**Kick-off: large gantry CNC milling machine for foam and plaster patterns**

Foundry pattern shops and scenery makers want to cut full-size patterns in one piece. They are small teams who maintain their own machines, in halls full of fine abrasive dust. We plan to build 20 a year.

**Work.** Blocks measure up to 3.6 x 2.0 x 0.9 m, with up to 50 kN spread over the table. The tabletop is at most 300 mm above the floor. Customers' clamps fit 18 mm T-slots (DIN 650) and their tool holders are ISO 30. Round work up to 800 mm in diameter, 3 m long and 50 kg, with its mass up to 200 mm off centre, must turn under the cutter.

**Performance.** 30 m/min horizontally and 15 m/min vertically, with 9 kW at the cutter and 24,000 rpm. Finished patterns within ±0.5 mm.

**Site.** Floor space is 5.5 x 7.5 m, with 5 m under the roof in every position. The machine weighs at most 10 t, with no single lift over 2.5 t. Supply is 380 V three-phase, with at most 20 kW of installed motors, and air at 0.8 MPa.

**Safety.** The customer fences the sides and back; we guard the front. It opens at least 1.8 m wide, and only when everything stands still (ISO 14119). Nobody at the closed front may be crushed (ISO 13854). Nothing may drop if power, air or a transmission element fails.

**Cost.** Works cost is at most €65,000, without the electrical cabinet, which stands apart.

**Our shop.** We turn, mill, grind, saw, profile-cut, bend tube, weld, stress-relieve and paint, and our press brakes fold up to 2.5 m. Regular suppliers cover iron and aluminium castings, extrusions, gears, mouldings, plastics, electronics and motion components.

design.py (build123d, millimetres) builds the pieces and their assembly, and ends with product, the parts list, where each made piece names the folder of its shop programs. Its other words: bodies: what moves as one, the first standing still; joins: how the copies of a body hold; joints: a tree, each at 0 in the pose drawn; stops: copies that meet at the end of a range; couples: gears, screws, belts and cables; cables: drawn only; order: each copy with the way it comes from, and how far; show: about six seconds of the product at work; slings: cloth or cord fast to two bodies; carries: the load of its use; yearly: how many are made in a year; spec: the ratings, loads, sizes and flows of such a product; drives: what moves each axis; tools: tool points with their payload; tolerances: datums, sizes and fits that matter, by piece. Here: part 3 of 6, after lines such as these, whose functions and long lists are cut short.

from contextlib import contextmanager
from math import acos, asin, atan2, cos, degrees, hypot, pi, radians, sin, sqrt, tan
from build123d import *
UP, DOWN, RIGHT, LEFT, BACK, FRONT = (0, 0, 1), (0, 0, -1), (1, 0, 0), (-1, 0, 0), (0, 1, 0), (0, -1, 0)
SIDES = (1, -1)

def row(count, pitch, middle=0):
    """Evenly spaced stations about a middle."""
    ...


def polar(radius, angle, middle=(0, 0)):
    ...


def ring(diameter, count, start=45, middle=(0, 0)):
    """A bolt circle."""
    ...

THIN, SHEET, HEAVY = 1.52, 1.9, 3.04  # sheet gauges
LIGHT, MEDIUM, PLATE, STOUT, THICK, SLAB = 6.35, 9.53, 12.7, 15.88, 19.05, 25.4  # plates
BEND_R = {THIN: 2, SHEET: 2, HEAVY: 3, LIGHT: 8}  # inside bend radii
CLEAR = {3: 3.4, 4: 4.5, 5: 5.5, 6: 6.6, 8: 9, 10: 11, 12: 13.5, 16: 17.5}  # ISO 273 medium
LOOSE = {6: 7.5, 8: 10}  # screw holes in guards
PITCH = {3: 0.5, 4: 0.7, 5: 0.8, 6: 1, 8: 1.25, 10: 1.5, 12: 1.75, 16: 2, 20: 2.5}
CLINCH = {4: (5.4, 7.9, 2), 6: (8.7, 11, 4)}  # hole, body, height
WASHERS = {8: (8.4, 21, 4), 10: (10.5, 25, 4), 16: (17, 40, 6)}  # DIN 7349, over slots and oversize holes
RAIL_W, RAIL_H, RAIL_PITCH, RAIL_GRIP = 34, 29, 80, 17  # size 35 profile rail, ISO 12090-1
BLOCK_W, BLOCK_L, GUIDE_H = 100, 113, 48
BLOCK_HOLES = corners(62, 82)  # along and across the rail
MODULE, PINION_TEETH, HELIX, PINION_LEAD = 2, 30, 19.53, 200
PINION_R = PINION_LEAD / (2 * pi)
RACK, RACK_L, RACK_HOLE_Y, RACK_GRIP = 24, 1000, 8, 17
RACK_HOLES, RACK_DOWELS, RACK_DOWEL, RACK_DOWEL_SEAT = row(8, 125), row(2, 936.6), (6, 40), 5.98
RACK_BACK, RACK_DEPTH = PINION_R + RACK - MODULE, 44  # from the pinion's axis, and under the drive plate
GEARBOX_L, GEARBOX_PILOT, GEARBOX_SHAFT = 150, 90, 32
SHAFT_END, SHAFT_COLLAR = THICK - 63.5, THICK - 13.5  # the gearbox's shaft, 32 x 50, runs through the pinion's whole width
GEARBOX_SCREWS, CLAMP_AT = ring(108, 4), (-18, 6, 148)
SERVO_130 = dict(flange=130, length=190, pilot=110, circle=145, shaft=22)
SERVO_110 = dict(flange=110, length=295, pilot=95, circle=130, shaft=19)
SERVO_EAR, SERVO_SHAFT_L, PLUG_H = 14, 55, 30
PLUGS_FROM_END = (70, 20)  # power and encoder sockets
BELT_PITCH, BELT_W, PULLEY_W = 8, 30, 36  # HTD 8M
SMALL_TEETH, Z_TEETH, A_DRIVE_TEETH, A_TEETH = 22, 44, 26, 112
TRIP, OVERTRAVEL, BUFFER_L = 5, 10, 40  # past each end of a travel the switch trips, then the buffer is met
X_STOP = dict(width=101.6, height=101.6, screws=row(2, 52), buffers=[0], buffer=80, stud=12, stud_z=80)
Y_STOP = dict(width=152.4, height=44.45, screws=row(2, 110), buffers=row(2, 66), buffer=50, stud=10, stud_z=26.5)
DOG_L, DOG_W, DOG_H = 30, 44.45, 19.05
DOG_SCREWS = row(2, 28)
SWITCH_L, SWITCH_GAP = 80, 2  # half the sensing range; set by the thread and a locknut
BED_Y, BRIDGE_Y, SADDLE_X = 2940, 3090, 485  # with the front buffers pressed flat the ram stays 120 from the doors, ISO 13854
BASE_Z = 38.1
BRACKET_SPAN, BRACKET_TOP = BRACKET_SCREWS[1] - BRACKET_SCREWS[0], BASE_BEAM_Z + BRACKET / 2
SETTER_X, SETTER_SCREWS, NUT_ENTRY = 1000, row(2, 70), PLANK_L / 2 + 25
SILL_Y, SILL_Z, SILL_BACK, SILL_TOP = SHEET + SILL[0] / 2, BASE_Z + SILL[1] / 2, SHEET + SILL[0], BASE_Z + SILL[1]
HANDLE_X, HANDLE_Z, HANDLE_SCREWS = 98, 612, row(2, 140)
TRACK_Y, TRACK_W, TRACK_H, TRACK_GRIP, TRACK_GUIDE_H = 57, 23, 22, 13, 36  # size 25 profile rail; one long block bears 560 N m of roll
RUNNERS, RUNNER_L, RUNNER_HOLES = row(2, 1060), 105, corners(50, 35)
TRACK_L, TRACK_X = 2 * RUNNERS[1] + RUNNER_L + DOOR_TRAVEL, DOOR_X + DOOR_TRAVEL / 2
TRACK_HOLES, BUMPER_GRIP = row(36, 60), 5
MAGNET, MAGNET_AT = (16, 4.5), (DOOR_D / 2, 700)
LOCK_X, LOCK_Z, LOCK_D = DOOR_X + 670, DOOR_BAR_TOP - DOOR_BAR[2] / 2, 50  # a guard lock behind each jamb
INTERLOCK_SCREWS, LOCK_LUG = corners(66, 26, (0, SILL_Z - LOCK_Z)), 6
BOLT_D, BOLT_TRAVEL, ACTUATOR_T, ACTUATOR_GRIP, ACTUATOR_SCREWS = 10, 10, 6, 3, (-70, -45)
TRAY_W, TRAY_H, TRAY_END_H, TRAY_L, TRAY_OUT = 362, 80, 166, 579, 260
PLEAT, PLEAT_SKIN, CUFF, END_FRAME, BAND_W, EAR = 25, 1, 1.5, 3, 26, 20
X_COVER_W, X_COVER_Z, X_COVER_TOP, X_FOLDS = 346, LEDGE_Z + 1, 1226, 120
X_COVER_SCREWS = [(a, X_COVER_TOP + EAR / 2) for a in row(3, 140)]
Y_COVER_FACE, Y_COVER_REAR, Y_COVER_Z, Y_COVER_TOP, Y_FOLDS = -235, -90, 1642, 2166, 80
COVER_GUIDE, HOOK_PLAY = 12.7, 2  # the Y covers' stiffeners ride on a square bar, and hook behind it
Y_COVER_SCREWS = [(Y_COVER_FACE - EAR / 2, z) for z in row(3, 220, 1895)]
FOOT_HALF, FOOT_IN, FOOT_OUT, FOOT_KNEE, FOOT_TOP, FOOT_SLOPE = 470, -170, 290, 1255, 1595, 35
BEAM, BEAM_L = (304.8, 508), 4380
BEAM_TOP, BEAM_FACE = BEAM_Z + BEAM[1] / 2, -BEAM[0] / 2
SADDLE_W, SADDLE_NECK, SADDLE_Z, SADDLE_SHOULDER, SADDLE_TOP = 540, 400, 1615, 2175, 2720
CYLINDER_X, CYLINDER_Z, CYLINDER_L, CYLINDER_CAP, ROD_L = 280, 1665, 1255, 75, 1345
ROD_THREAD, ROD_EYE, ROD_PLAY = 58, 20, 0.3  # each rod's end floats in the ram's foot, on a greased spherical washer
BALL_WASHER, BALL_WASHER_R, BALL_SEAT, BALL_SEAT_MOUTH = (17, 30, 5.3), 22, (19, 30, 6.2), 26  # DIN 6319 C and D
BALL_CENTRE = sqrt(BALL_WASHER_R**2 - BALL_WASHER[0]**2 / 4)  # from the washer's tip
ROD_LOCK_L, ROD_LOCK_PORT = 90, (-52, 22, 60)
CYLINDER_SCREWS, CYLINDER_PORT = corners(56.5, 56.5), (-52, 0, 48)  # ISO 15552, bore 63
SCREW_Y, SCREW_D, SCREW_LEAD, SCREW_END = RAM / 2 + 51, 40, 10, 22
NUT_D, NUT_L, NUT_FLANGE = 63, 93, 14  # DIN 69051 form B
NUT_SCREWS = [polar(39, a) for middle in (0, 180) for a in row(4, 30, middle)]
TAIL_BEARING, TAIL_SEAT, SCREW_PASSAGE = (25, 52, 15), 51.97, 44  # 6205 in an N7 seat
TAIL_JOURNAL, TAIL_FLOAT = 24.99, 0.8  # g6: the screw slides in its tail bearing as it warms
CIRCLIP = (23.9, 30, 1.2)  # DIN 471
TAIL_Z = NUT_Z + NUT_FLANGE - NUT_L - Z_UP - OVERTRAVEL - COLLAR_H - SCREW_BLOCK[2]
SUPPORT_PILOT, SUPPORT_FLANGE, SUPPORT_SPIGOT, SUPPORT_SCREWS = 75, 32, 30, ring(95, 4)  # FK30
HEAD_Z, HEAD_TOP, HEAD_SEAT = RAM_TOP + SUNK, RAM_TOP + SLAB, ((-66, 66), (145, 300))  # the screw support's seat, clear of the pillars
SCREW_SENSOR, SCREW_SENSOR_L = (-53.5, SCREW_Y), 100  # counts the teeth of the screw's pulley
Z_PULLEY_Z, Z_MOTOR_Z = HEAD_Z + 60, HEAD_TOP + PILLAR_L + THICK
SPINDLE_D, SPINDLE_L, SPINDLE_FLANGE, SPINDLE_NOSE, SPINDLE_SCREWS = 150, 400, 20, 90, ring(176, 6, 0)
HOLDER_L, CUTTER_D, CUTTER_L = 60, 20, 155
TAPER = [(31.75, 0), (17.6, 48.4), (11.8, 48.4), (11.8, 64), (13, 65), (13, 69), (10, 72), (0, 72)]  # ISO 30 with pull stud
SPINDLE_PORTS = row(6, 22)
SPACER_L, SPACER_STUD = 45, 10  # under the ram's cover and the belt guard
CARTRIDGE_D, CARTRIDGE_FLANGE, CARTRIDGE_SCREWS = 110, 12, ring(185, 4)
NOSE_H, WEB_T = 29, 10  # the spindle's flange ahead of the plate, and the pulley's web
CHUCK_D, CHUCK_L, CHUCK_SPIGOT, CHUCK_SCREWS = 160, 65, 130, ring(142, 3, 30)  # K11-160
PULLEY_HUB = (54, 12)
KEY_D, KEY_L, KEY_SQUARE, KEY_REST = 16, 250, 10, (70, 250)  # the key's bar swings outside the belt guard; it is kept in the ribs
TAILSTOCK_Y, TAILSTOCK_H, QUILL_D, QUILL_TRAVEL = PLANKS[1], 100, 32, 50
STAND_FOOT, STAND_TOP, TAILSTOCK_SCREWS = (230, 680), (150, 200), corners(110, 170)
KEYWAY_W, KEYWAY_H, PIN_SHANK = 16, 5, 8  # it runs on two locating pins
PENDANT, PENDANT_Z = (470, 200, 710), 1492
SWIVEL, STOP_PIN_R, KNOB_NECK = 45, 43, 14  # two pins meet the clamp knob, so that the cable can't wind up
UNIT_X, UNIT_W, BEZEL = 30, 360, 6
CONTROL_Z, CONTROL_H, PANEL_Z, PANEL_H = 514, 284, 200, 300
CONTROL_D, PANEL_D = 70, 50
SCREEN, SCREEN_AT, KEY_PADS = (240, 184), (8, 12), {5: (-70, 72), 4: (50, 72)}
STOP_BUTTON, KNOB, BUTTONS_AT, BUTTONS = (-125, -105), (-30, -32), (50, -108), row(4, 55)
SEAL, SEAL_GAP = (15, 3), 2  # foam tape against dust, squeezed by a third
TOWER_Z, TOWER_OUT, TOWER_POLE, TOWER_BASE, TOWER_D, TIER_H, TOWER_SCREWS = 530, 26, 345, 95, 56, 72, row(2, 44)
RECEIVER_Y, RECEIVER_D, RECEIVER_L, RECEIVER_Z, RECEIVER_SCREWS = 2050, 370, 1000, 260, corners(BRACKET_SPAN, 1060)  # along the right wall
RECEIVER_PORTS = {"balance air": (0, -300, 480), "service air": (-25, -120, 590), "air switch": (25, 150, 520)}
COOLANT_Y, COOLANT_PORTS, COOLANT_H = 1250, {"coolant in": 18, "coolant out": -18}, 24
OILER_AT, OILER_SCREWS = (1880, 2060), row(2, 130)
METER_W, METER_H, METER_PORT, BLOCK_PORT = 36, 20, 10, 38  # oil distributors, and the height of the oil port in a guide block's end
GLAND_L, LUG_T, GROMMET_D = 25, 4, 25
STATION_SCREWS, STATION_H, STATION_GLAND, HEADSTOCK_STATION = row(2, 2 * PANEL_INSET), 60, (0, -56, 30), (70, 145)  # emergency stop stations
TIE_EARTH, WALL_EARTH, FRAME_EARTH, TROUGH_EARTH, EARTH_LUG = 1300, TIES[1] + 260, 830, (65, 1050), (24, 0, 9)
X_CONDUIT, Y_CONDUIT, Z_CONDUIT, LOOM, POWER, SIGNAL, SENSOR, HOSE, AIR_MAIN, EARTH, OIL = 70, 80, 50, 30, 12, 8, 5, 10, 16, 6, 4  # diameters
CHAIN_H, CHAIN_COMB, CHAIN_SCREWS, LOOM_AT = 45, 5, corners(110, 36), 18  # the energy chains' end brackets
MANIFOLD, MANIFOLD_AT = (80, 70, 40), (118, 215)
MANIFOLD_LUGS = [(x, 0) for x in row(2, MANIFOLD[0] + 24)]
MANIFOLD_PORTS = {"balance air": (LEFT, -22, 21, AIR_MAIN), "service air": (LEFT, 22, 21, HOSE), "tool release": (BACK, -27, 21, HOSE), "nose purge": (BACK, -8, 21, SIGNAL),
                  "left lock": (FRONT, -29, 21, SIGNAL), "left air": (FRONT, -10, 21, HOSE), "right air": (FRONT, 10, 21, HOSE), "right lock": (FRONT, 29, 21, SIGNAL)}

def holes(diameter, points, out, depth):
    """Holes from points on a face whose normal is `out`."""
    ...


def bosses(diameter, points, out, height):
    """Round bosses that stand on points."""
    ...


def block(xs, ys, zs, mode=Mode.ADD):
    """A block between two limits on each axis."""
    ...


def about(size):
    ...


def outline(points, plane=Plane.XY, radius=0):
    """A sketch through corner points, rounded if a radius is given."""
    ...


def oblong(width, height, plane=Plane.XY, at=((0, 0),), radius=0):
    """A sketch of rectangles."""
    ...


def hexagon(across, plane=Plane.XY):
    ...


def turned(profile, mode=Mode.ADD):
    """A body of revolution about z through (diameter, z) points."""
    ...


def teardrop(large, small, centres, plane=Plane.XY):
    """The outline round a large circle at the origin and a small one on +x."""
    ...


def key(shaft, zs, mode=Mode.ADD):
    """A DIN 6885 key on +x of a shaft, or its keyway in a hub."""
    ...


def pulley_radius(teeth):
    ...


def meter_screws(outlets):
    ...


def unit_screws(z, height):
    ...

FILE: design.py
# ================================================================ standard fasteners
HEADS = {"ISO4762": {4: (7, 4, 3), 5: (8.5, 5, 4), 6: (10, 6, 5), 8: (13, 8, 6), 10: (16, 10, 8), 12: (18, 12, 10), 16: (24, 16, 14)},
         "ISO7380": {3: (5.7, 1.65, 2), 4: (7.6, 2.2, 2.5), 5: (9.5, 2.75, 3), 6: (10.5, 3.3, 4)}}  # diameter, height, key
NUTS = {"ISO10511 M4": (4, 7, 5), "ISO4035 M12x1": (12, 18, 6), "ISO4035 M16x1.5": (16, 24, 8), "ISO4032 M20": (20, 30, 18)}  # thread, across flats, height


def screw(standard, size, length):
    head, height, socket = HEADS[standard][size]
    crown = [(head, 0.9 * height), (0.89 * head, height)] if standard == "ISO4762" else [(head, 0.15 * height), (0.9 * head, 0.4 * height), (0.45 * head, height)]
    with BuildPart() as part:
        turned([(0, -length), (size - 1, -length), (size, 0.5 - length), (size, 0), (head, 0), *crown, (0, height)])
        extrude(hexagon(socket, Plane.XY.offset(height)), -0.55 * height, mode=Mode.SUBTRACT)
    return part.part


def set_screw(size, length):
    with BuildPart() as part:
        turned([(0, -length), (size - 1.2, -length), (size, 0.6 - length), (size, 0), (0, 0)])
        extrude(hexagon(size / 2), -size / 2, mode=Mode.SUBTRACT)
    return part.part


def nut(standard):
    size, across, height = NUTS[standard]
    with BuildPart() as part:
        extrude(hexagon(across), min(height, 0.9 * size))
        bosses(0.92 * across, [(0, 0, 0)], UP, height)
        holes(size, [(0, 0, 0)], DOWN, height)
    return part.part


def sleeve(bore, outside, height):
    with BuildPart() as part:
        turned([(bore, 0), (outside, 0), (outside, height), (bore, height)])
    return part.part


def clinch_nut(size):
    shank, outside, height = CLINCH[size]
    with BuildPart() as part:
        turned([(size, -0.9), (shank, -0.9), (shank, 0), (outside, 0), (outside, height), (size, height)])
    return part.part


def make_hex_spacer():
    with BuildPart() as part:
        extrude(hexagon(13), SPACER_L)
        bosses(6, [(0, 0, 0)], DOWN, SPACER_STUD)
        holes(6, [(0, 0, SPACER_L)], UP, 14)
    return part.part


def dowel(diameter, length):
    with BuildPart() as pin:
        bosses(diameter, [(0, 0, 0)], UP, length)
        chamfer(pin.edges().filter_by(GeomType.CIRCLE), diameter / 10)
    return pin.part


def make_locating_pin():
    with BuildPart() as pin:
        shank, head = PIN_SHANK - 0.02, KEYWAY_W - 0.04
        turned([(0, -16), (shank - 1, -16), (shank, -15), (shank, 0), (head, 0), (head, KEYWAY_H - 1.5), (head - 1, KEYWAY_H - 0.5), (0, KEYWAY_H - 0.5)])
    return pin.part


# ================================================================ bought units, insides not drawn
def rail_section(width, height, play=0):
    half = [(0.5, 0), (0.5, 0.28), (0.36, 0.44), (0.36, 0.56), (0.5, 0.7), (0.5, 0.86), (0.4, 1)]
    with BuildSketch(Plane.YZ) as sketch:
        Polygon(*[(s * y * width, z * height) for s in SIDES for y, z in half[::s]], align=None)
        if play:
            offset(amount=play, kind=Kind.INTERSECTION)
    return sketch.sketch


def rail(count):
    # The flush caps over its screws are left out
    with BuildPart() as part:
        extrude(rail_section(RAIL_W, RAIL_H), count * RAIL_PITCH / 2, both=True)
        spots = [(x, 0, RAIL_H) for x in row(count, RAIL_PITCH)]
        holes(CLEAR[8], spots, UP, RAIL_H)
        holes(14, spots, UP, RAIL_H - RAIL_GRIP)
    return part.part


def make_guide_block():
    with BuildPart() as part:
        block(about(80), about(BLOCK_W), (GUIDE_H - 18, GUIDE_H))
        block(about(80), about(70), (7.5, GUIDE_H))
        block(about(BLOCK_L), about(68), (8, GUIDE_H - 2))  # end caps with wipers
        extrude(rail_section(RAIL_W, RAIL_H, 0.03), BLOCK_L, both=True, mode=Mode.SUBTRACT)
        holes(10, [(*p, GUIDE_H) for p in BLOCK_HOLES], UP, 18)
    return part.part


def make_door_track():
    with BuildPart() as part:
        extrude(rail_section(TRACK_W, TRACK_H), TRACK_L / 2 - 2, both=True)
        spots = [(x, 0, TRACK_H) for x in TRACK_HOLES]
        holes(7, spots, UP, TRACK_H)
        holes(11, spots, UP, TRACK_H - TRACK_GRIP)
    return part.part


def make_door_block():
    with BuildPart() as part:
        block(about(79), about(48), (5.5, TRACK_GUIDE_H))
        block(about(RUNNER_L), about(46), (6, TRACK_GUIDE_H - 1))
        extrude(rail_section(TRACK_W, TRACK_H, 0.03), RUNNER_L, both=True, mode=Mode.SUBTRACT)
        holes(6, [(*p, TRACK_GUIDE_H) for p in RUNNER_HOLES], UP, 8)
    return part.part


def make_rack():
    pitch, lean, flank = PINION_LEAD / PINION_TEETH, tan(radians(HELIX)), tan(radians(20)) / cos(radians(HELIX))
    gap = [(s * (pitch / 4 + h * flank), RACK - MODULE + h) for s in SIDES for h in (-1.25 * MODULE, 1.1 * MODULE)[::s]]
    with BuildPart() as part:
        block(about(RACK_L), (0, RACK), (0, RACK))
        with BuildSketch():
            with Locations(*[(x - lean * RACK / 2, 0) for x in row(round(RACK_L / pitch) + 3, pitch)]):
                Polygon(*gap, align=None)
        extrude(amount=RACK * hypot(1, lean), dir=Vector(lean, 0, 1).normalized(), mode=Mode.SUBTRACT)
        spots = [(x, RACK_HOLE_Y, RACK) for x in RACK_HOLES]
        holes(7, spots, UP, RACK)
        holes(11, spots, UP, RACK - RACK_GRIP)
        holes(RACK_DOWEL[0], [(x, RACK_HOLE_Y, RACK) for x in RACK_DOWELS], UP, RACK)
    return part.part


def make_pinion():
    """About the gearbox's axis, with z = 0 under the drive plate."""
    width, backlash = RACK + 2, 0.16
    angle = atan2(tan(radians(20)), cos(radians(HELIX)))
    base, twist = PINION_R * cos(angle), degrees(width * tan(radians(HELIX)) / PINION_R)
    radii = (PINION_R - 1.25 * MODULE, PINION_R, PINION_R + MODULE)
    rolls = [acos(min(base / r, 1)) for r in radii]
    halves = [degrees(pi / (2 * PINION_TEETH) - backlash / (2 * PINION_R) + tan(angle) - angle - tan(a) + a) for a in rolls]
    with BuildSketch(Plane.XY.offset(-RACK_DEPTH - 1)) as teeth:
        with BuildLine():
            for k in range(PINION_TEETH):
                middle = 360 * k / PINION_TEETH - 90 - twist / 2
                rising, falling = ([polar(r, middle + s * h) for r, h in zip(radii, halves)] for s in (-1, 1))
                ThreePointArc(*rising)
                Line(rising[2], falling[2])
                ThreePointArc(*falling[::-1])
                Line(falling[0], polar(radii[0], middle + 360 / PINION_TEETH - halves[0]))
        make_face()
    with BuildPart() as part:
        add(Solid.extrude_linear_with_rotation(teeth.sketch.face(), (0, 0, -RACK_DEPTH - 1), (0, 0, width), twist))
        bosses(52, [(0, 0, SHAFT_COLLAR)], DOWN, SHAFT_COLLAR + RACK_DEPTH + 1 - width)
        holes(GEARBOX_SHAFT, [(0, 0, SHAFT_COLLAR)], UP, SHAFT_COLLAR + RACK_DEPTH + 1)
        key(GEARBOX_SHAFT, (-RACK_DEPTH - 1, SHAFT_COLLAR), Mode.SUBTRACT)
    return part.part


def make_gearbox_case():
    top = THICK + GEARBOX_L
    with BuildPart() as part:
        turned([(0, THICK - 12), (GEARBOX_PILOT - 0.04, THICK - 12), (GEARBOX_PILOT - 0.04, THICK), (120, THICK), (120, top), (0, top)])
        extrude(oblong(130, 130, Plane.XY.offset(top), radius=8), -45)
        turned([(0, 0), (45.2, 0), (45.2, 80), (35.2, 80), (35.2, 103), (70, 103), (70, top - 6), (110, top - 6), (110, top), (0, top)], Mode.SUBTRACT)
        holes(8, [(*p, THICK) for p in GEARBOX_SCREWS], DOWN, 20)
        holes(8, [(*p, top) for p in ring(SERVO_130["circle"], 4)], UP, 20)
        holes(12, [(CLAMP_AT[0], 65, CLAMP_AT[2])], BACK, 50)  # reaches the clamp screw
    return part.part


def make_gearbox_output():
    with BuildPart() as part:
        turned([(0, SHAFT_END), (GEARBOX_SHAFT, SHAFT_END), (GEARBOX_SHAFT, SHAFT_COLLAR), (45, SHAFT_COLLAR), (45, 79.9), (0, 79.9)])
        key(GEARBOX_SHAFT, (SHAFT_END + 5, SHAFT_COLLAR - 5))
        holes(12, [(0, 0, SHAFT_END)], DOWN, 28)
    return part.part

def make_gearbox_input():
    with BuildPart() as part:
        turned([(0, 80), (35, 80), (35, 105), (52, 105), (52, 158), (SERVO_130["shaft"], 158), (SERVO_130["shaft"], 112), (0, 112)])
        block((-30, 0), about(1.5), (114, 158), Mode.SUBTRACT)
        holes(11, [CLAMP_AT], FRONT, 20)
        holes(CLEAR[6], [CLAMP_AT], BACK, CLAMP_AT[1])
        holes(6, [CLAMP_AT], BACK, 30)
    return part.part


def servo_plugs(servo):
    return [(0, servo["flange"] / 2 + PLUG_H, servo["length"] - z) for z in PLUGS_FROM_END]


def servo_stator(servo):
    flange, length = servo["flange"], servo["length"]
    with BuildPart() as part:
        extrude(oblong(flange, flange, radius=6), length - 40)
        extrude(oblong(36, 36, Plane.XY.offset(SERVO_EAR), ring(servo["circle"] + 28, 4), 8), length, mode=Mode.SUBTRACT)
        turned([(0, -5), (servo["pilot"] - 0.04, -5), (servo["pilot"] - 0.04, length - 5), (servo["pilot"] - 10, length), (0, length)])
        bosses(26, servo_plugs(servo), FRONT, PLUG_H + 15)
        holes(CLEAR[8], [(*p, 0) for p in ring(servo["circle"], 4)], DOWN, SERVO_EAR)
        turned([(0, -5), (30, -5), (30, 24), (0.6 * flange + 1, 24), (0.6 * flange + 1, length - 74), (0, length - 74)], Mode.SUBTRACT)
    return part.part


def servo_rotor(servo, keyed):
    with BuildPart() as part:
        core, end = 0.6 * servo["flange"], servo["length"] - 75
        turned([(0, -SERVO_SHAFT_L), (servo["shaft"], -SERVO_SHAFT_L), (servo["shaft"], -4), (29.9, -4), (29.9, 25), (core, 25), (core, end), (0, end)])
        if keyed:
            key(servo["shaft"], (2 - SERVO_SHAFT_L, -15))
    return part.part


def pulley(teeth, bore, hub=0):
    """HTD 8M; the small ones have flanges, the largest is a dished plate that bolts behind the chuck."""
    radius = pulley_radius(teeth)
    with BuildPart() as part:
        with BuildSketch():
            Circle(radius)
            with PolarLocations(radius - 0.8, teeth, 180 / teeth):
                Circle(2.6, mode=Mode.SUBTRACT)
        extrude(amount=PULLEY_W)
        if teeth < Z_TEETH:
            bosses(2 * radius + 6, [(0, 0, 0), (0, 0, PULLEY_W - 1.5)], UP, 1.5)
        if hub:
            bosses(PULLEY_HUB[0], [(0, 0, PULLEY_W)], UP, hub)
        holes(bore, [(0, 0, 0)], DOWN, PULLEY_W + hub)
        if teeth == A_TEETH:
            holes(2 * radius - 30, [(0, 0, 0)], DOWN, PULLEY_W - WEB_T)
            holes(CLEAR[8], [(*p, 0) for p in CHUCK_SCREWS], DOWN, PULLEY_W)
        else:
            key(bore, (0, PULLEY_W + hub), Mode.SUBTRACT)
            holes(6, [(0, 0, PULLEY_W + hub / 2 if hub else PULLEY_W / 2)], LEFT, radius + 1)
    return part.part


def belt(teeth, driver, centres):
    # Its teeth are left out
    large, small = pulley_radius(teeth), pulley_radius(driver)
    with BuildPart() as part:
        extrude(teardrop(large + 2.6, small + 2.6, centres), BELT_W / 2, both=True)
        extrude(teardrop(large, small, centres), BELT_W, both=True, mode=Mode.SUBTRACT)
    return part.part


def make_ball_screw():
    """z = 0 at the shoulder under the fixed bearings."""
    shoulder = HEAD_Z - SUPPORT_SPIGOT
    tail, seat = TAIL_Z + TAIL_BEARING[2] + TAIL_FLOAT - shoulder, Z_PULLEY_Z - shoulder
    with BuildPart() as part:
        clip, d = TAIL_Z - TAIL_FLOAT - shoulder, TAIL_JOURNAL
        turned([(0, clip - 5), (d, clip - 5), (d, clip - 1.3), (CIRCLIP[0], clip - 1.3), (CIRCLIP[0], clip), (d, clip), (d, tail),
                (31, tail), (31, tail + 20), (SCREW_D, tail + 20), (SCREW_D, 0), (30, 0), (30, seat),
                (SCREW_END, seat), (SCREW_END, seat + PULLEY_W), (0, seat + PULLEY_W)])
        key(SCREW_END, (seat + 2, seat + PULLEY_W - 2))
    return part.part


def make_ball_nut():
    with BuildPart() as part:
        turned([(SCREW_D + 0.1, NUT_FLANGE - NUT_L), (NUT_D - 0.04, NUT_FLANGE - NUT_L), (NUT_D - 0.04, 0), (93, 0), (93, NUT_FLANGE), (SCREW_D + 0.1, NUT_FLANGE)])
        block(about(100), about(70), about(2 * NUT_L), Mode.INTERSECT)
        holes(CLEAR[8], [(*p, 0) for p in NUT_SCREWS], DOWN, NUT_FLANGE)
    return part.part


def make_screw_support():
    with BuildPart() as part:
        extrude(oblong(93, 93, radius=12), SUPPORT_FLANGE)
        bosses(SUPPORT_PILOT - 0.04, [(0, 0, 0)], DOWN, SUPPORT_SPIGOT)
        holes(50.1, [(0, 0, SUPPORT_FLANGE)], UP, SUPPORT_FLANGE + SUPPORT_SPIGOT)
        holes(CLEAR[10], [(*p, 0) for p in SUPPORT_SCREWS], DOWN, SUPPORT_FLANGE)
    return part.part


def make_screw_locknut():
    with BuildPart() as part:
        extrude(hexagon(41), 18)
        holes(30, [(0, 0, 0)], DOWN, 18)
    return part.part


def make_cylinder_barrel():
    with BuildPart() as part:
        extrude(oblong(70, 70, radius=16), CYLINDER_L)
        for z in (0, CYLINDER_L - 40):
            extrude(oblong(CYLINDER_CAP, CYLINDER_CAP, Plane.XY.offset(z), radius=6), 40)
        bosses(45, [(0, 0, 0)], DOWN, 18)
        bosses(16, [(0, 0, 22)], LEFT, 62)  # elbow for the air
        bosses(14, [CYLINDER_PORT], DOWN, CYLINDER_PORT[2] - 22)
        bosses(18, [(0, 0, CYLINDER_L - 20)], RIGHT, 70)  # silencer
        holes(20.1, [(0, 0, -18)], DOWN, 70)
        holes(63, [(0, 0, 45)], DOWN, CYLINDER_L - 90)
        holes(8, [(*p, 0) for p in CYLINDER_SCREWS], DOWN, 16)
    return part.part


def make_rod_lock():
    """Springs close it on the rod, and air opens it."""
    with BuildPart() as part:
        _, y, z = ROD_LOCK_PORT
        extrude(oblong(CYLINDER_CAP, CYLINDER_CAP, radius=6), ROD_LOCK_L)
        bosses(45, [(0, 0, 0)], DOWN, 18)
        bosses(14, [(0, y, z - 20)], LEFT, 60)
        bosses(12, [ROD_LOCK_PORT], DOWN, 20)
        holes(20.1, [(0, 0, ROD_LOCK_L)], UP, ROD_LOCK_L + 18)
        holes(45, [(0, 0, ROD_LOCK_L)], UP, 19)
        holes(CLEAR[8], [(*p, 0) for p in CYLINDER_SCREWS], DOWN, ROD_LOCK_L)
    return part.part


def make_cylinder_rod():
    with BuildPart() as part:
        turned([(0, -ROD_THREAD), (16, -ROD_THREAD), (16, 0), (20, 0), (20, ROD_L - 65), (62.9, ROD_L - 65), (62.9, ROD_L), (0, ROD_L)])
    return part.part


def make_conical_seat():
    bore, outside, height = BALL_SEAT
    with BuildPart() as part:
        turned([(bore, 0), (outside, 0), (outside, height), (BALL_SEAT_MOUTH, height), (bore, height - (BALL_SEAT_MOUTH - bore) / 2 * tan(radians(30)))])
    return part.part


def make_spherical_washer():
    bore, outside, height = BALL_WASHER
    with BuildPart() as part:
        turned([(bore, -1), (outside, -1), (outside, height), (bore, height)])
        with Locations((0, 0, BALL_CENTRE)):
            Sphere(BALL_WASHER_R, mode=Mode.INTERSECT)
    return part.part


def make_spindle_stator():
    with BuildPart() as part:
        body, nose = SPINDLE_D - 0.05, 5 - SPINDLE_NOSE
        turned([(60.2, nose), (104, nose), (120, nose + 8), (120, -SPINDLE_FLANGE), (200, -SPINDLE_FLANGE), (200, 0), (body, 0), (body, 30),
                (body - 2, 32), (body - 2, SPINDLE_L), (0, SPINDLE_L), (0, 300), (60.2, 300)])
        bosses(18, [(x, 0, SPINDLE_L) for x in SPINDLE_PORTS], UP, GLAND_L)
        holes(CLEAR[10], [(*p, 0) for p in SPINDLE_SCREWS], UP, SPINDLE_FLANGE)
    return part.part


def make_spindle_shaft():
    """z = 0 at the gauge line of its ISO 30 taper; the drawbar's gripper closes behind the pull stud."""
    with BuildPart() as part:
        turned([(60, 0), (60, SPINDLE_NOSE + 299), (0, SPINDLE_NOSE + 299), *TAPER[::-1]])
    return part.part


def make_tool_holder():
    with BuildPart() as part:
        turned([*TAPER, (0, -15), (CUTTER_D, -15), (CUTTER_D, -HOLDER_L), (44, -HOLDER_L), (50, 3 - HOLDER_L), (50, -38), (40, -38), (40, -18),
                (50, -18), (50, -14), (44, -12), (44, -8), (50, -6), (50, -2), (TAPER[0][0], -2)])
    return part.part


def make_foam_cutter():
    with BuildPart() as part:
        bosses(CUTTER_D, [(0, 0, 0)], UP, CUTTER_L + HOLDER_L - 15)
        fillet(part.edges().sort_by(Axis.Z)[0], 8)
        holes(9, [(*p, 0) for p in ring(CUTTER_D, 4)], DOWN, CUTTER_L - 20)  # flutes
    return part.part


def make_rotary_cartridge():
    with BuildPart() as part:
        turned([(60.2, -220), (CARTRIDGE_D - 0.05, -220), (CARTRIDGE_D - 0.05, 0), (210, 0), (210, CARTRIDGE_FLANGE), (60.2, CARTRIDGE_FLANGE)])
        holes(CLEAR[8], [(*p, 0) for p in CARTRIDGE_SCREWS], DOWN, CARTRIDGE_FLANGE)
    return part.part


def make_rotary_shaft():
    with BuildPart() as part:
        spigot, end = CHUCK_SPIGOT - 0.04, NOSE_H + WEB_T + 4
        turned([(38, -228), (60, -228), (60, CARTRIDGE_FLANGE + 1), (CHUCK_D, CARTRIDGE_FLANGE + 1), (CHUCK_D, NOSE_H), (spigot, NOSE_H), (spigot, end), (38, end)])
        holes(8, [(*p, NOSE_H) for p in CHUCK_SCREWS], UP, NOSE_H)
    return part.part


def make_chuck():
    with BuildPart() as part:
        turned([(CHUCK_SPIGOT, 0), (CHUCK_D, 0), (CHUCK_D, CHUCK_L - 1), (CHUCK_D - 2, CHUCK_L), (40, CHUCK_L), (40, 5), (CHUCK_SPIGOT, 5)])
        steps = [(22, 0), (76, 0), (76, 10), (58, 10), (58, 20), (40, 20), (40, 30), (22, 30)]
        for angle in (90, 210, 330):
            extrude(outline([(r, CHUCK_L + h) for r, h in steps], Plane.XZ.rotated((0, 0, angle))), 10, both=True)
            extrude(oblong(KEY_SQUARE, KEY_SQUARE, Plane((*polar(CHUCK_D / 2, angle + 30), 30), UP, (*polar(1, angle + 30), 0))), -14, mode=Mode.SUBTRACT)
        holes(CLEAR[8], [(*p, CHUCK_L) for p in CHUCK_SCREWS], UP, CHUCK_L)
        holes(14, [(*p, CHUCK_L) for p in CHUCK_SCREWS], UP, 9)
    return part.part


def make_chuck_key():
    with BuildPart() as part:
        extrude(oblong(KEY_SQUARE - 0.2, KEY_SQUARE - 0.2), 15)
        bosses(KEY_D, [(0, 0, 15)], UP, KEY_L)
        bosses(10, [(-100, 0, KEY_L)], RIGHT, 200)
    return part.part


def make_wall_jack():
    with BuildPart() as part:
        turned([(0, 0), (80, 0), (80, 6), (40, 9), (20, 9), (20, 70), (0, 70)])
        extrude(hexagon(13, Plane.XY.offset(70)), 12)
    return part.part


def make_levelling_foot():
    with BuildPart() as part:
        turned([(0, 0), (130, 0), (130, 16), (110, 22), (20, 22), (20, 75), (0, 75)])
        extrude(hexagon(30, Plane.XY.offset(22)), BASE_Z - 22)
    return part.part


def buffer(stop):
    with BuildPart() as part:
        stud, body = stop["stud"], stop["buffer"]
        turned([(0, -20), (stud, -20), (stud, 0), (body, 0), (body, BUFFER_L - 6), (body - 10, BUFFER_L), (0, BUFFER_L)])
    return part.part


def make_door_bumper():
    with BuildPart() as part:
        extrude(oblong(DOG_L, DOG_W, radius=2), DOG_H)
        for diameter, depth in ((CLEAR[6], DOG_H), (12, DOG_H - BUMPER_GRIP)):
            holes(diameter, [(0, y, DOG_H) for y in DOG_SCREWS], UP, depth)
    return part.part


def make_door_magnet():
    with BuildPart() as part:
        turned([(0, -8), (4, -8), (4, 0), (MAGNET[0], 0), MAGNET, (0, MAGNET[1])])
    return part.part


def make_clamp_knob():
    with BuildPart() as part:
        turned([(0, -20), (6.5, -20), (8, -19), (8, 0), (KNOB_NECK, 0), (KNOB_NECK, 22), (32, 26), (32, 36), (26, 38), (0, 38)])
        holes(10, [(*p, 38) for p in ring(36, 6)], UP, 16)
    return part.part


def make_foam_seal():
    with BuildPart() as part:
        extrude(oblong(PENDANT[0] - 2 * (SHEET + THIN + BEND_R[THIN]), SEAL[0]), SEAL[1] / 2, both=True)
    return part.part


def make_circlip():
    with BuildPart() as part:
        add(sleeve(*CIRCLIP))
        block((0, CIRCLIP[1]), about(2), (0, CIRCLIP[2]), Mode.SUBTRACT)
    return part.part


def make_cable_gland():
    with BuildPart() as part:
        turned([(0, -6), (20, -6), (20, 0), (22, 0), (22, 20), (17, 24), (0, 24)])
        for z, height in ((0, 4), (9, 8)):
            extrude(hexagon(24, Plane.XY.offset(z)), height)
        holes(POWER + 0.4, [(0, 0, 24)], UP, 30)
    return part.part


def make_edge_grommet():
    with BuildPart() as part:
        turned([(84, 2), (98, 2), (98, 0), (90, 0), (90, -HEAVY), (92, -HEAVY), (90, -HEAVY - 3), (84, -HEAVY - 3)])
    return part.part


def oil_distributor(outlets):
    """A metering unit in each outlet, on both flanks; the inlet is on top."""
    with BuildPart() as part:
        extrude(oblong(18, 2 * outlets[-1] + 44, radius=2), METER_H)
        bosses(10, [(METER_W / 2, y, METER_PORT) for y in outlets], LEFT, METER_W)
        holes(CLEAR[6], [(0, y, 0) for y in meter_screws(outlets)], DOWN, METER_H)
    return part.part


def make_tailstock_body():
    with BuildPart() as part:
        extrude(oblong(134, 194, radius=8), 18)
        block(about(44), about(130), (0, TAILSTOCK_H))
        for diameter, y, length in ((62, -80, 160), (20, -100, 20), (100, -116, 16)):  # barrel, spindle and handwheel
            bosses(diameter, [(0, y, TAILSTOCK_H)], BACK, length)
        bosses(16, [(0, 55, TAILSTOCK_H)], UP, 50)  # the quill's lock
        bosses(9, [(0, 55, TAILSTOCK_H + 43)], RIGHT, 65)
        holes(QUILL_D + 0.04, [(0, 80, TAILSTOCK_H)], BACK, 140)
        holes(CLEAR[8], [(*p, 0) for p in TAILSTOCK_SCREWS], DOWN, 18)
    return part.part


def make_tailstock_quill():
    with BuildPart() as part:
        turned([(0, -140), (QUILL_D, -140), (QUILL_D, 12), (44, 12), (44, 46), (24, 46), (24, 54), (0, 75)])
    return part.part


def proximity_switch(length):
    with BuildPart() as part:
        turned([(0, 0), (12, 0), (12, length - 6), (8, length - 6), (8, length), (0, length)])
    return part.part


def make_door_interlock():
    """About its bolt, with y = 0 on the sill's back."""
    with BuildPart() as part:
        extrude(oblong(44, 144, Plane.XZ, [(0, -42)], 3), -LOCK_D)
        extrude(oblong(84, 44, Plane.XZ, [(0, SILL_Z - LOCK_Z)], 4), -LOCK_LUG)
        for diameter, z, height in ((16, 30, 12), (36, 42, 10)):  # the escape release, pressed from inside
            bosses(diameter, [(0, LOCK_D / 2, z)], UP, height)
        holes(BOLT_D + 0.1, [(0, 0, 0)], FRONT, 30 + BOLT_TRAVEL)
        holes(CLEAR[6], [(x, 0, z) for x, z in INTERLOCK_SCREWS], FRONT, LOCK_LUG)
    return part.part


def make_interlock_bolt():
    with BuildPart() as part:
        bosses(BOLT_D, [(0, 30, 0)], FRONT, 30 + BOLT_TRAVEL)
        chamfer(part.edges().sort_by(Axis.Y)[0], 1)
    return part.part


def make_interlock_actuator():
    """A tongue with the coded tag, and the eye for the bolt."""
    with BuildPart() as part:
        extrude(oblong(94, 22, Plane.XZ, [(-33, 0)], 4), -ACTUATOR_T)
        holes(BOLT_D + 2, [(0, 0, 0)], FRONT, ACTUATOR_T)
        for diameter, depth in ((CLEAR[5], ACTUATOR_T), (10.5, ACTUATOR_T - ACTUATOR_GRIP)):
            holes(diameter, [(x, ACTUATOR_T, 0) for x in ACTUATOR_SCREWS], BACK, depth)
    return part.part


def make_stop_station():
    with BuildPart() as part:
        extrude(oblong(72, 72, radius=6), STATION_H)
        extrude(oblong(110, 24, radius=4), LUG_T)
        bosses(15, [STATION_GLAND], BACK, 22)
        holes(22, [(0, 0, STATION_H)], UP, 30)
        holes(LOOSE[6], [(x, 0, 0) for x in STATION_SCREWS], DOWN, LUG_T)
    return part.part


def make_tool_setter():
    with BuildPart() as part:
        extrude(oblong(96, 50, radius=10), 10)
        turned([(0, 10), (44, 10), (44, 50), (30, 54), (20, 54), (20, 62), (0, 62)])
        holes(CLEAR[8], [(x, 0, 0) for x in SETTER_SCREWS], DOWN, 10)
    return part.part


def make_t_nut():
    with BuildPart() as part:
        block(about(28), about(28), (-10, 0))
        block(about(28), about(17.6), (0, 10))
        holes(8, [(0, 0, 10)], UP, 20)
    return part.part


def gland(size, out, across, up, diameter):
    """Where a gland of a terminal box ends."""
    if out == UP:
        return across, up, size[2] + GLAND_L
    return (out[0] * (size[0] / 2 + GLAND_L), across, up) if out[0] else (across, out[1] * (size[1] / 2 + GLAND_L), up)


def terminal_box(size, lugs, glands, sockets=()):
    with BuildPart() as part:
        extrude(oblong(size[0] - 2, size[1] - 2, radius=7), size[2])
        extrude(oblong(*size[:2], Plane.XY.offset(size[2]), radius=8), -14)  # lid
        extrude(oblong(28, 28, at=lugs, radius=3), LUG_T)
        holes(LOOSE[6], [(*p, 0) for p in lugs], DOWN, LUG_T)
        for entry in glands.values():
            bosses(entry[3] + 8, [gland(size, *entry)], -Vector(entry[0]), GLAND_L + 2)
        for y in sockets:  # keyed heavy-duty sockets for the cabinet's cables
            wall = Plane((size[0] / 2 - 1, y, 145), BACK, RIGHT)
            extrude(oblong(44, 120, wall, radius=6), 30)
            extrude(oblong(34, 106, wall.offset(30), radius=3), -18, mode=Mode.SUBTRACT)
    return part.part


def make_air_manifold():
    with BuildPart() as part:
        extrude(oblong(*MANIFOLD[:2], radius=2), MANIFOLD[2])
        extrude(oblong(MANIFOLD[0], 22, Plane.XY.offset(MANIFOLD[2]), [(0, 0), (0, 23)], 2), 32)  # the valves
        extrude(oblong(28, 18, at=MANIFOLD_LUGS, radius=3), LUG_T)
        holes(LOOSE[6], [(*p, 0) for p in MANIFOLD_LUGS], DOWN, LUG_T)
        for entry in MANIFOLD_PORTS.values():
            bosses(entry[3] + 6, [gland(MANIFOLD, *entry)], -Vector(entry[0]), GLAND_L + 2)
    return part.part


def make_coolant_bulkhead():
    with BuildPart() as part:
        extrude(oblong(BRACKET_SPAN + 24, 40, radius=3), COOLANT_H)
        bosses(14, [(x, -40, COOLANT_H / 2) for x in COOLANT_PORTS.values()], BACK, 22)
        bosses(20, [(x, 0, COOLANT_H) for x in COOLANT_PORTS.values()], UP, 35)  # for the chiller's hoses
        holes(8, [(x, 0, COOLANT_H + 35) for x in COOLANT_PORTS.values()], UP, 25)
        holes(LOOSE[6], [(x, 0, 0) for x in about(BRACKET_SPAN)], DOWN, COOLANT_H)
    return part.part


def make_chain_bracket():
    """The chain leaves along -y; its lines are tied to the comb in the middle, and leave along +y."""
    with BuildPart() as part:
        block(about(2 * CHAIN_H), about(60), (0, 2 * CHAIN_H))
        for s in SIDES:
            block(about(2 * CHAIN_H - 6), (s * CHAIN_COMB, s * 30), (3, 2 * CHAIN_H - 3), Mode.SUBTRACT)
            block((s * CHAIN_H, s * 65), about(60), (0, LUG_T))
        holes(LOOSE[6], [(*p, 0) for p in CHAIN_SCREWS], DOWN, LUG_T)
    return part.part


def make_earth_stud():
    with BuildPart() as part:
        bosses(6, [(0, 0, -8)], UP, 22)
        for z in (0, 6.5):
            extrude(hexagon(10, Plane.XY.offset(z)), 5)
        bosses(13, [(0, 0, 5)], UP, 1.5)
        block((0, EARTH_LUG[0]), about(8), (5, 6.5))
        bosses(7, [EARTH_LUG], LEFT, 12)
    return part.part


def make_grommet():
    with BuildPart() as part:
        barrel, bore = GROMMET_D + 0.8, 21
        turned([(bore, 2), (barrel + 4, 2), (barrel + 4, 0), (barrel, 0), (barrel, -14), (barrel - 2, -16), (bore, -16)])
    return part.part


def make_air_receiver():
    """It lies along y on two skids; the air leaves at the top, and the condensate at the bottom."""
    with BuildPart() as part:
        bosses(RECEIVER_D, [(0, -RECEIVER_L / 2, RECEIVER_Z)], BACK, RECEIVER_L)
        fillet(part.edges().filter_by(GeomType.CIRCLE), 120)
        for s in SIDES:
            block(about(BRACKET_SPAN + 30), (s * 300, s * 306), (0, RECEIVER_Z))
            block((s * (BRACKET_SPAN / 2 - 15), s * (BRACKET_SPAN / 2 + 15)), about(RECEIVER_L + 100), (0, LUG_T))
            block((s * (BRACKET_SPAN / 2 + 11), s * (BRACKET_SPAN / 2 + 15)), about(RECEIVER_L + 100), (0, 40))
        for x, y, z in RECEIVER_PORTS.values():
            bosses(24, [(x, y, z)], DOWN, z - RECEIVER_Z)
        x, y, z = RECEIVER_PORTS["service air"]
        block((x - 30, x + 30), (y - 30, y + 110), (z - 110, z - 30))  # filter, regulator and non-return valve
        bosses(20, [(x, y + 80, z - 70)], RIGHT, 70)  # plug for the shop's air
        bosses(18, [(0, 300, RECEIVER_Z)], UP, RECEIVER_D / 2 + 60)  # safety valve
        bosses(22, [(0, 0, 25)], UP, RECEIVER_Z)  # drain cock
        holes(LOOSE[6], [(*p, 0) for p in RECEIVER_SCREWS], DOWN, LUG_T)
    return part.part


def make_oiler():
    with BuildPart() as part:
        block(about(154), (0, LUG_T), about(40))
        extrude(oblong(110, 100, Plane.XY.offset(-45), [(0, 52)], 12), 110)
        extrude(oblong(100, 90, Plane.XY.offset(65), [(0, 52)], 8), 45)
        bosses(30, [(20, 60, 110)], UP, 8)
        holes(LOOSE[6], [(x, 0, 0) for x in OILER_SCREWS], FRONT, LUG_T)
    return part.part


def pendant_unit(height, depth):
    extrude(oblong(UNIT_W, height, radius=5), BEZEL)
    extrude(oblong(UNIT_W - 36, height - 36, radius=3), -depth)
    holes(5, [(a - UNIT_X, b, 0) for a, b in unit_screws(0, height)], DOWN, BEZEL)


def make_cnc_control():
    with BuildPart() as part:
        pendant_unit(CONTROL_H, CONTROL_D)
        face = Plane.XY.offset(BEZEL)
        extrude(oblong(*SCREEN, face, [SCREEN_AT]), -4, mode=Mode.SUBTRACT)
        extrude(oblong(20, 14, face, [(x, -104) for x in row(8, 30, SCREEN_AT[0])] + [(150, y) for y in row(6, 30, SCREEN_AT[1])], 2), 2)  # soft keys
    return part.part


def make_screen():
    with BuildPart() as part:
        extrude(oblong(*SCREEN), 3)
    return part.part


def make_machine_panel():
    with BuildPart() as part:
        pendant_unit(PANEL_H, PANEL_D)
        extrude(oblong(18, 18, Plane.XY.offset(BEZEL), [(x, y) for x in row(2, 24, 136) for y in row(7, 24, 50)], 2), 2)
        holes(22, [(*p, BEZEL) for p in (STOP_BUTTON, KNOB)], UP, 30)
    return part.part


def key_pad(columns):
    with BuildPart() as part:
        extrude(oblong(22 * columns + 4, 114, radius=3), 2)
        extrude(oblong(18, 18, Plane.XY.offset(2), [(x, y) for x in row(columns, 22) for y in row(5, 22)], 2), 3)
    return part.part


def button(head, height):
    """For a 22 mm hole, IEC 60947-5-1."""
    with BuildPart() as part:
        turned([(0, -28), (22, -28), (22, 0), (30, 0), (30, 0.5 * height), (head, 0.5 * height), (head, 0.85 * height), (head - 6, height), (0, height)])
    return part.part


def make_push_buttons():
    with BuildPart() as part:
        extrude(oblong(2 * BUTTONS[-1] + 36, 36, radius=4), 1)
        for diameter, height in ((30, 7), (24, 12)):
            bosses(diameter, [(x, 0, 0) for x in BUTTONS], UP, height)
    return part.part


def make_tower_bracket():
    with BuildPart() as part:
        block((-LUG_T, 0), about(60), about(32))
        block((-TOWER_OUT - 14, 0), about(28), about(32))
        holes(CLEAR[4], [(0, y, 0) for y in TOWER_SCREWS], RIGHT, LUG_T)
    return part.part


def make_door_handle():
    with BuildPart() as part:
        extrude(oblong(80, 166, Plane.YZ, radius=16), 12, both=True)
        extrude(oblong(54, 116, Plane.YZ, radius=8), 12, both=True, mode=Mode.SUBTRACT)
        block(about(30), (0, 50), about(200), Mode.SUBTRACT)
        holes(6, [(0, 0, z) for z in HANDLE_SCREWS], BACK, 14)
    return part.part


def x_cover_line(inset, ear=0):
    x, y = X_COVER_W / 2 - inset, X_COVER_TOP - X_COVER_Z - inset + ear
    return [(x, 0), (x, y), (-x, y), (-x, 0)]


def y_cover_line(inset, ear=0):
    x, y = Y_COVER_FACE + inset - ear, Y_COVER_TOP - Y_COVER_Z - inset
    return [(Y_COVER_REAR - inset, BEAM_TOP + HOOK_PLAY - Y_COVER_Z), (Y_COVER_REAR - inset, y), (x, y), (x, 0)]


X_COVER = dict(line=x_cover_line, folds=X_FOLDS, screws=[(a, z - X_COVER_Z) for a, z in X_COVER_SCREWS])
Y_COVER = dict(line=y_cover_line, folds=Y_FOLDS, screws=[(a, z - Y_COVER_Z) for a, z in Y_COVER_SCREWS])
CHEEK_X, COVER_END = SADDLE_W / 2 + PLATE, TRAY_OUT - HEAVY - LIGHT
# Each way cover as it stands: its section, its length, and where its lengths are joined
WAY_COVERS = {"front": (X_COVER, BRIDGE_Y - FOOT_HALF + COVER_END, (650, 1040, 1520, 2050)),
              "rear": (X_COVER, 2 * BED_Y + COVER_END - BRIDGE_Y - FOOT_HALF, (515, 1030, 1545, 2060)),
              "left": (Y_COVER, BEAM_L / 2 + SADDLE_X - CHEEK_X, (1050, 1640, 2125)),
              "right": (Y_COVER, BEAM_L / 2 - SADDLE_X - CHEEK_X, (300, 620, 1210))}


def cover_ends(cover, length, inset, thickness):
    for z in (inset, length - inset - thickness):
        extrude(outline(cover["line"](0, EAR) + cover["line"](PLEAT)[::-1], Plane.XY.offset(z)), thickness)
        holes(CLEAR[5], [(*p, z) for p in cover["screws"]], DOWN, thickness)


def bellows(cover, length, joints):
    """The pleated fabric, along z."""
    edges = [END_FRAME + CUFF, *(z + a for z in joints for a in about(BAND_W)), length - END_FRAME - CUFF]
    creases = []
    for start, end in zip(edges[::2], edges[1::2]):
        count = 2 * round(cover["folds"] * (end - start) / length)
        creases += [(start + (end - start) * k / count, (PLEAT - PLEAT_SKIN) * (k % 2)) for k in range(count + 1)]
    sections = [outline(cover["line"](inset) + cover["line"](inset + PLEAT_SKIN)[::-1], Plane.XY.offset(z)) for z, inset in creases]
    with BuildPart() as part:
        loft(sections, ruled=True, clean=False)
        cover_ends(cover, length, END_FRAME, CUFF)
    return part.part


def bellows_tapes(cover, length, joints):
    """The webbing that limits how far the pleats open, with the bindings of the joints and ends."""
    line = cover["line"]
    with BuildPart() as part:
        for (a, y), (b, _) in zip(line(-1.5), line(PLEAT)):
            if y == 0:
                block((a, b), (-1, 0), (0, length))
        for z in joints:
            extrude(outline(line(-1.5) + line(0)[::-1], Plane.XY.offset(z)), BAND_W / 2, both=True)
        cover_ends(cover, length, 0, END_FRAME)
    return part.part


# ================================================================ bill of pieces
WHITE, RED, RAM_RED, GREY, BLACK = "#f1f3ee paint", "#dc1f26 paint", "#b01a2a paint", "#b9beb8 paint", "#17191a paint"
STEEL, SHEET_STEEL, BLACKED = "mild steel S235", "steel DC01", "blackened steel"
MADE = {
    (STEEL, WHITE): ["Top beam", "Base beam", "Wall post", "Wall end cap", "Floor plate", "Wall bracket", "Sill", "Rear strap", "Foot sole", "Inner web",
                     "Outer web", "Foot bulkhead", "Foot top", "Beam pad", "Foot face A", "Foot face B", "Bridge beam", "Beam rib", "Beam end plate",
                     "Jack block", "Ram tube", "Rib rod", "Screw pad", "Chain plate", "Ram foot", "Ram head", "Motor pillar", "Headstock base", "Headstock plate",
                     "Headstock rib", "Pendant arm", "Arm flange", "Swivel hub", "Pendant floor", "Ram chock", "Tray doubler",
                     "Stand foot", "Stand column", "Stand top", "Cover guide"],
    (STEEL, RED): ["Door bar", "Door stile"],
    (STEEL, GREY): ["Cross tie", "Tie flange", "Stringer", "Saddle plate", "Block riser", "Saddle cheek", "Cylinder seat", "Saddle shelf", "Saddle gusset",
                    "Saddle deck", "Chain mast", "Step plate", "X rail seat", "Y rail seat", "Z rail seat", "X rack seat", "Y rack seat"],
    (STEEL, BLACKED): ["X end stop", "Y end stop", "End dog", "Drive plate", "Nut bracket", "Screw block", "Z motor plate", "Swivel pivot", "Fitting shim", "Tie shim"],
    (SHEET_STEEL, WHITE): ["Right housing", "Left housing", "Wall liner", "Side panel", "Right rear panel", "Left rear panel", "Cover tray", "Cover gutter",
                           "Service lid", "X trough", "Y trough", "Right motor cover", "Left motor cover", "Motor cover end", "Glazing strip",
                           "Pendant case", "Pocket wall", "Pendant back", "Right motor tray", "Left motor tray", "Tray gusset"],
    (SHEET_STEEL, RED): ["Right door", "Left door"],
    (SHEET_STEEL, RAM_RED): ["Ram cover", "Ram side", "Ram hood", "Hood lid"],
    (SHEET_STEEL, BLACK): ["Belt guard face", "Belt guard rim"],
    ("aluminium 6063-T6", "#70766c aluminium"): ["Table plank"],
    ("PC", "clear"): ["Window pane"],
    ("FR4", "green"): ["Lamp board"],
}
SCREW_KINDS = {"Cap screw": "ISO4762", "Button screw": "ISO7380", "Set screw": "ISO4026"}


def threads(size, points, out, depth, male=False, pitch=None):
    return [{"male": male, "d": size, "pitch": pitch or PITCH[size], "from": list(p), "to": list(Vector(p) - Vector(out) * depth)} for p in points]


def bought(name, grams, finish="steel", material="steel", *tapped):
    return {"bought": name, "grams": grams, "finish": finish, "material": material, **({"threads": sum(tapped, [])} if tapped else {})}


def set_screw_thread(teeth, bore):
    return threads(6, [(pulley_radius(teeth), 0, PULLEY_W / 2)], RIGHT, pulley_radius(teeth) - bore / 2 - 3)


GUIDE = "profile rail guide HG35, size 35, flanged blocks with wipers"
TRACK = "profile rail guide HG25, size 25, long square blocks with wipers"
RACK_SET = "helical rack and pinion set, module 2, 30 teeth, hardened and ground"
GEARBOX = "planetary gearbox size 120, 10:1, 230 N m, 410 N m peak, output in taper roller bearings for 9 kN radial"
SERVO = "AC servo motor 130ST-M07725, 2 kW, 7.7 N m, 2500 rpm, 220 V, absolute encoder"
A_SERVO = SERVO + ", brake 12 N m"
Z_SERVO = "AC servo motor 110ST-M06030, 1.8 kW, 6 N m, 3000 rpm, 220 V, absolute encoder, brake 10 N m"
BALL_SCREW = "ball screw 40 x 10 with preloaded nut, ends machined"
SUPPORT = "FK30 screw support with paired angular contact bearings 7206"
CYLINDER = f"pneumatic cylinder ISO 15552, bore 63, stroke 1100, with spring-applied rod lock 3000 N, rod thread lengthened to {ROD_THREAD}, run at 8 bar"
SPINDLE = "electrospindle motor 9 kW, 7.2 N m, 24000 rpm, 380 V, ISO 30 with spring gripper, liquid cooled, encoder"
TOOL = "ISO 30 ER32 collet chuck, preset with a 20 mm ball foam cutter"
CARTRIDGE = "headstock spindle cartridge with two taper roller bearings 32012 and lip seals"
TAILSTOCK = "tailstock, 100 centre height, live centre on a quill with self-locking lead screw, handwheel and lock"
CONTROL = "CNC control with 12 inch screen, 24 V 40 W"
PANEL = "operator panel 24 V with two-channel emergency stop switch"
TOWER = "signal tower, three LED tiers, 24 V 5 W, on a pole"
BELLOWS = "pleated way cover of coated polyester, a stiffener in each fold, with limiting tapes"
INTERLOCK = "guard locking switch ISO 14119 with coded actuator, spring to lock, solenoid 24 V 8 W to release, two channels, escape release"
STATION = "emergency stop station IP65, 24 V, two channels, padlockable"
BOUGHT = {
    "X rail": bought(GUIDE, 31700), "Y rail": bought(GUIDE, 18600), "Z rail": bought(GUIDE, 12600),
    "Guide block": bought(GUIDE, 1560, "steel", "steel", threads(10, [(*p, GUIDE_H) for p in BLOCK_HOLES], UP, 18)),
    "Door track": bought(TRACK, 6900),
    "Door block": bought(TRACK, 570, "steel", "steel", threads(6, [(*p, TRACK_GUIDE_H) for p in RUNNER_HOLES], UP, 8)),
    "Rack": bought(RACK_SET, 4100), "Pinion": bought(RACK_SET, 800),
    **{f"Washer M{size}": bought(f"heavy washer DIN 7349 {WASHERS[size][0]}", grams, BLACKED) for size, grams in ((8, 9), (10, 12), (16, 48))},
    "Pinion washer": bought("shaft end washer 13 x 44 x 4", 43, BLACKED),
    "Gearbox case": bought(GEARBOX, 6800, "aluminium", "steel", threads(8, [(*p, THICK) for p in GEARBOX_SCREWS], DOWN, 20),
                           threads(8, [(*p, THICK + GEARBOX_L) for p in ring(SERVO_130["circle"], 4)], UP, 20)),
    "Gearbox output": bought(GEARBOX, 1220, "steel", "steel", threads(12, [(0, 0, SHAFT_END)], DOWN, 28)),
    "Gearbox input": bought(GEARBOX, 800, "steel", "steel", threads(6, [(CLAMP_AT[0], -0.75, CLAMP_AT[2])], BACK, 18)),
    "Servo stator": bought(SERVO, 7400, BLACK), "Servo rotor": bought(SERVO, 2600),
    "A servo stator": bought(A_SERVO, 9300, BLACK), "A servo rotor": bought(A_SERVO, 3000),
    "Z servo stator": bought(Z_SERVO, 6900, BLACK), "Z servo rotor": bought(Z_SERVO, 2400),
    "Z motor pulley": bought("timing pulley HTD 22-8M-30, bore 19", 560, "steel", "steel", set_screw_thread(SMALL_TEETH, SERVO_110["shaft"])),
    "Screw pulley": bought("timing pulley HTD 44-8M-30, bore 22", 2400, "steel", "steel", set_screw_thread(Z_TEETH, SCREW_END)),

    "A drive pulley": bought("timing pulley HTD 26-8M-30, bore 32", 760, "steel", "steel", threads(6, [(PULLEY_HUB[0] / 2, 0, PULLEY_W + PULLEY_HUB[1] / 2)], RIGHT, 8)),
    "Chuck pulley": bought("timing pulley HTD 112-8M-30, bore 130", 2100, "aluminium", "aluminium"),
    "Z belt": bought("toothed belt HTD 640-8M-30", 110, "black rubber", "rubber"),
    "A belt": bought("high-torque toothed belt HTD 1080-8M-30, aramid cords, 2100 N working pull", 180, "black rubber", "rubber"),
    "Ball screw": bought(BALL_SCREW, 15000, "steel", "steel", threads(30, [(0, 0, SUPPORT_SPIGOT + SUPPORT_FLANGE - 3)], DOWN, 28, True, 1.5)),
    "Ball nut": bought(BALL_SCREW, 1700),
    "Screw support": bought(SUPPORT, 2000, BLACKED), "Support inner rings": bought(SUPPORT, 400),
    "Screw locknut": bought("precision locknut M30 x 1.5", 110, BLACKED, "steel", threads(30, [(0, 0, 0)], DOWN, 18, False, 1.5)),
    "Tail bearing outer": {"bought": "BEARING 6205"}, "Tail bearing inner": {"bought": "BEARING 6205"},
    "Buffer collar": bought("polyurethane buffer ring 62 x 44 x 20", 35, "#c8a030 plastic", "TPU"),
    "X buffer": bought("cellular polyurethane buffer 80 x 40 with M12 stud", 210, "#c8a030 plastic", "TPU", threads(X_STOP["stud"], [(0, 0, 0)], UP, 20, True)),
    "Y buffer": bought("cellular polyurethane buffer 50 x 40 with M10 stud", 90, "#c8a030 plastic", "TPU", threads(Y_STOP["stud"], [(0, 0, 0)], UP, 20, True)),
    "Door bumper": bought("rubber buffer block on a steel base plate", 60, "black rubber", "rubber"),
    "Door magnet": bought("flat pot magnet 16 x 4.5 with M4 stud, 95 N", 7, "zinc steel", "steel", threads(4, [(0, 0, 0)], UP, 8, True)),
    "Clamp knob": bought("star knob screw M8 x 20 with brass tip", 70, BLACKED, "steel", threads(8, [(0, 0, 0)], UP, 20, True)),
    "Circlip": bought("circlip DIN 471 25 x 1.2", 2, BLACKED, "spring steel") | {"flexible": True},
    "Tailstock body": bought(TAILSTOCK, 9500, GREY, "cast iron"), "Tailstock quill": bought(TAILSTOCK, 1300),
    "Cable gland": bought("cable gland M20 x 1.5 with cord grip", 35, "chrome", "brass", threads(20, [(0, 0, 0)], UP, 6, True, 1.5)),
    "Foam seal": bought("self-adhesive EPDM foam sealing tape 15 x 3", 3, "black rubber", "foam"),
    "Edge grommet": bought("open rubber grommet for a 90 mm hole", 11, "black rubber", "rubber"),
    "Foot oil distributor": bought("oil distributor with 4 metering units", 130, "aluminium", "aluminium"),
    "Saddle oil distributor": bought("oil distributor with 11 metering units and a blank", 190, "aluminium", "aluminium"),
    "Cylinder barrel": bought(CYLINDER, 5700, "aluminium", "aluminium", threads(8, [(*p, 0) for p in CYLINDER_SCREWS], DOWN, 16)),
    "Rod lock": bought(CYLINDER, 1700, "aluminium", "aluminium"),
    "Cylinder rod": bought(CYLINDER, 3600, "chrome", "steel", threads(16, [(0, 0, 0)], UP, ROD_THREAD, True, 1.5)),
    "Spherical washer": bought("spherical washer DIN 6319 C 17", 13, BLACKED), "Conical seat": bought("conical seat washer DIN 6319 D 19", 18, BLACKED),
    "Spindle stator": bought(SPINDLE, 32000), "Spindle shaft": bought(SPINDLE, 7000),
    "Tool holder": bought(TOOL, 750), "Foam cutter": bought(TOOL, 380),
    "Rotary cartridge": bought(CARTRIDGE, 12500), "Rotary shaft": bought(CARTRIDGE, 6800, "steel", "steel", threads(8, [(*p, NOSE_H) for p in CHUCK_SCREWS], UP, 16)),
    "Chuck": bought("three-jaw scroll chuck K11-160, front mounted", 8800, "#e4e6e4 steel"),
    "Chuck key": bought("long chuck key, square 10, shank 250", 520, BLACKED),
    "Locating pin": bought("hardened locating pin, head 16, shank 8", 13),
    "Wall jack": bought("levelling screw M20 with swivel pad 80", 480, "zinc steel", "steel", threads(20, [(0, 0, 70)], UP, 61, True)),
    "Levelling foot": bought("machine foot 130 with M20 stem and locknut", 2300, "zinc steel", "steel", threads(20, [(0, 0, 75)], UP, 75 - BASE_Z, True)),
    "Overtravel switch": bought("inductive proximity switch M12 x 1, range 4, 24 V, normally closed", 40, "chrome", "brass", threads(12, [(0, 0, 0)], DOWN, SWITCH_L - 6, True, 1)),
    "Screw sensor": bought("gear-tooth speed sensor M12 x 1, 24 V, two channels", 50, "chrome", "brass", threads(12, [(0, 0, 0)], DOWN, SCREW_SENSOR_L - 6, True, 1)),
    "Door interlock": bought(INTERLOCK, 520, "black plastic", "PBT-GF30"), "Interlock bolt": bought(INTERLOCK, 24), "Interlock actuator": bought(INTERLOCK, 85),
    "Emergency stop station": bought(STATION, 220, "#f2c318 plastic", "PC", threads(22, [(0, 0, STATION_H)], UP, 30, False, 1.5)),
    "Station stop button": bought(STATION, 50, "#e03a1e plastic", "ABS", threads(22, [(0, 0, 0)], UP, 28, True, 1.5)),
    "Tool setter": bought("tool length setter switch, 24 V", 700),
    "Hex spacer": bought("hexagon spacer M6 x 45, male and female", 50, "zinc steel", "steel", threads(6, [(0, 0, 0)], UP, SPACER_STUD, True),
                         threads(6, [(0, 0, SPACER_L)], UP, 14)),
    "T-nut": bought("T-slot nut DIN 508 18 x M8", 90, BLACKED, "steel", threads(8, [(0, 0, 10)], UP, 20)),
    "Base connector box": bought("terminal box IP65 with earth bar and three heavy-duty supply sockets, 400 V 35 A", 6000, GREY),
    "Bridge terminal box": bought("terminal box IP65 340 x 200 with earth bar, 400 V 35 A", 4500, GREY),
    "Saddle terminal box": bought("terminal box IP65 180 x 160 with earth bar, 400 V 35 A", 2400, GREY),
    "Air manifold": bought("air manifold with two solenoid valves 24 V 3 W and a purge regulator", 900, "aluminium", "aluminium"),
    "Coolant bulkhead": bought("bulkhead block with two self-sealing coolant couplings", 450, "aluminium", "aluminium"),
    "Chain bracket": bought("energy chain end bracket with strain relief comb", 700, "zinc steel"),
    "Earth stud": bought("earth stud M6 with two nuts and a ring terminal", 14, "brass", "brass", threads(6, [(0, 0, 0)], UP, 8, True)),
    "Grommet": bought("rubber cable grommet for a 25 mm hole", 6, "black rubber", "rubber"),
    "Air receiver": bought("air receiver 100 l, 11 bar, with filter, precision regulator, non-return valve, safety valve, pressure switch and drain cock", 38000, WHITE),
    "Oiler": bought("automatic lubrication pump 1 l, 24 V 20 W", 2200, "#d8d2b0 plastic", "PC"),
    "CNC control": bought(CONTROL, 4200, "#626e68 plastic", "aluminium"), "Screen": bought(CONTROL, 330, "#262b2e plastic", "PC"),
    "Machine panel": bought(PANEL, 2600, "#3f86ad plastic", "aluminium", threads(22, [(*p, BEZEL) for p in (STOP_BUTTON, KNOB)], UP, 30, False, 1.5)),
    "Letter keys": bought(PANEL, 60, "#dfe3dc plastic", "ABS"), "Number keys": bought(PANEL, 50, "#dfe3dc plastic", "ABS"),
    "Emergency stop button": bought(PANEL, 50, "#e03a1e plastic", "ABS", threads(22, [(0, 0, 0)], UP, 28, True, 1.5)),
    "Override knob": bought(PANEL, 40, "#9a9a8c plastic", "ABS", threads(22, [(0, 0, 0)], UP, 28, True, 1.5)),
    "Push buttons": bought(PANEL, 40, "#3a4a40 plastic", "ABS"),
    "Tower bracket": bought(TOWER, 90, "black plastic", "aluminium"), "Tower pole": bought(TOWER, 110, "aluminium", "aluminium"),
    "Tower base": bought(TOWER, 130, "white plastic", "ABS"), "Tower cap": bought(TOWER, 20, "white plastic", "ABS"),
    "Green lamp": bought(TOWER, 60, "#22a04a plastic", "PC"), "Amber lamp": bought(TOWER, 60, "#f08a1e plastic", "PC"), "Red lamp": bought(TOWER, 60, "#d0241c plastic", "PC"),
    "Door handle": bought("bow handle 140 with M6 inserts", 90, "black plastic", "PA6-GF30", threads(6, [(0, 0, z) for z in HANDLE_SCREWS], BACK, 14)),
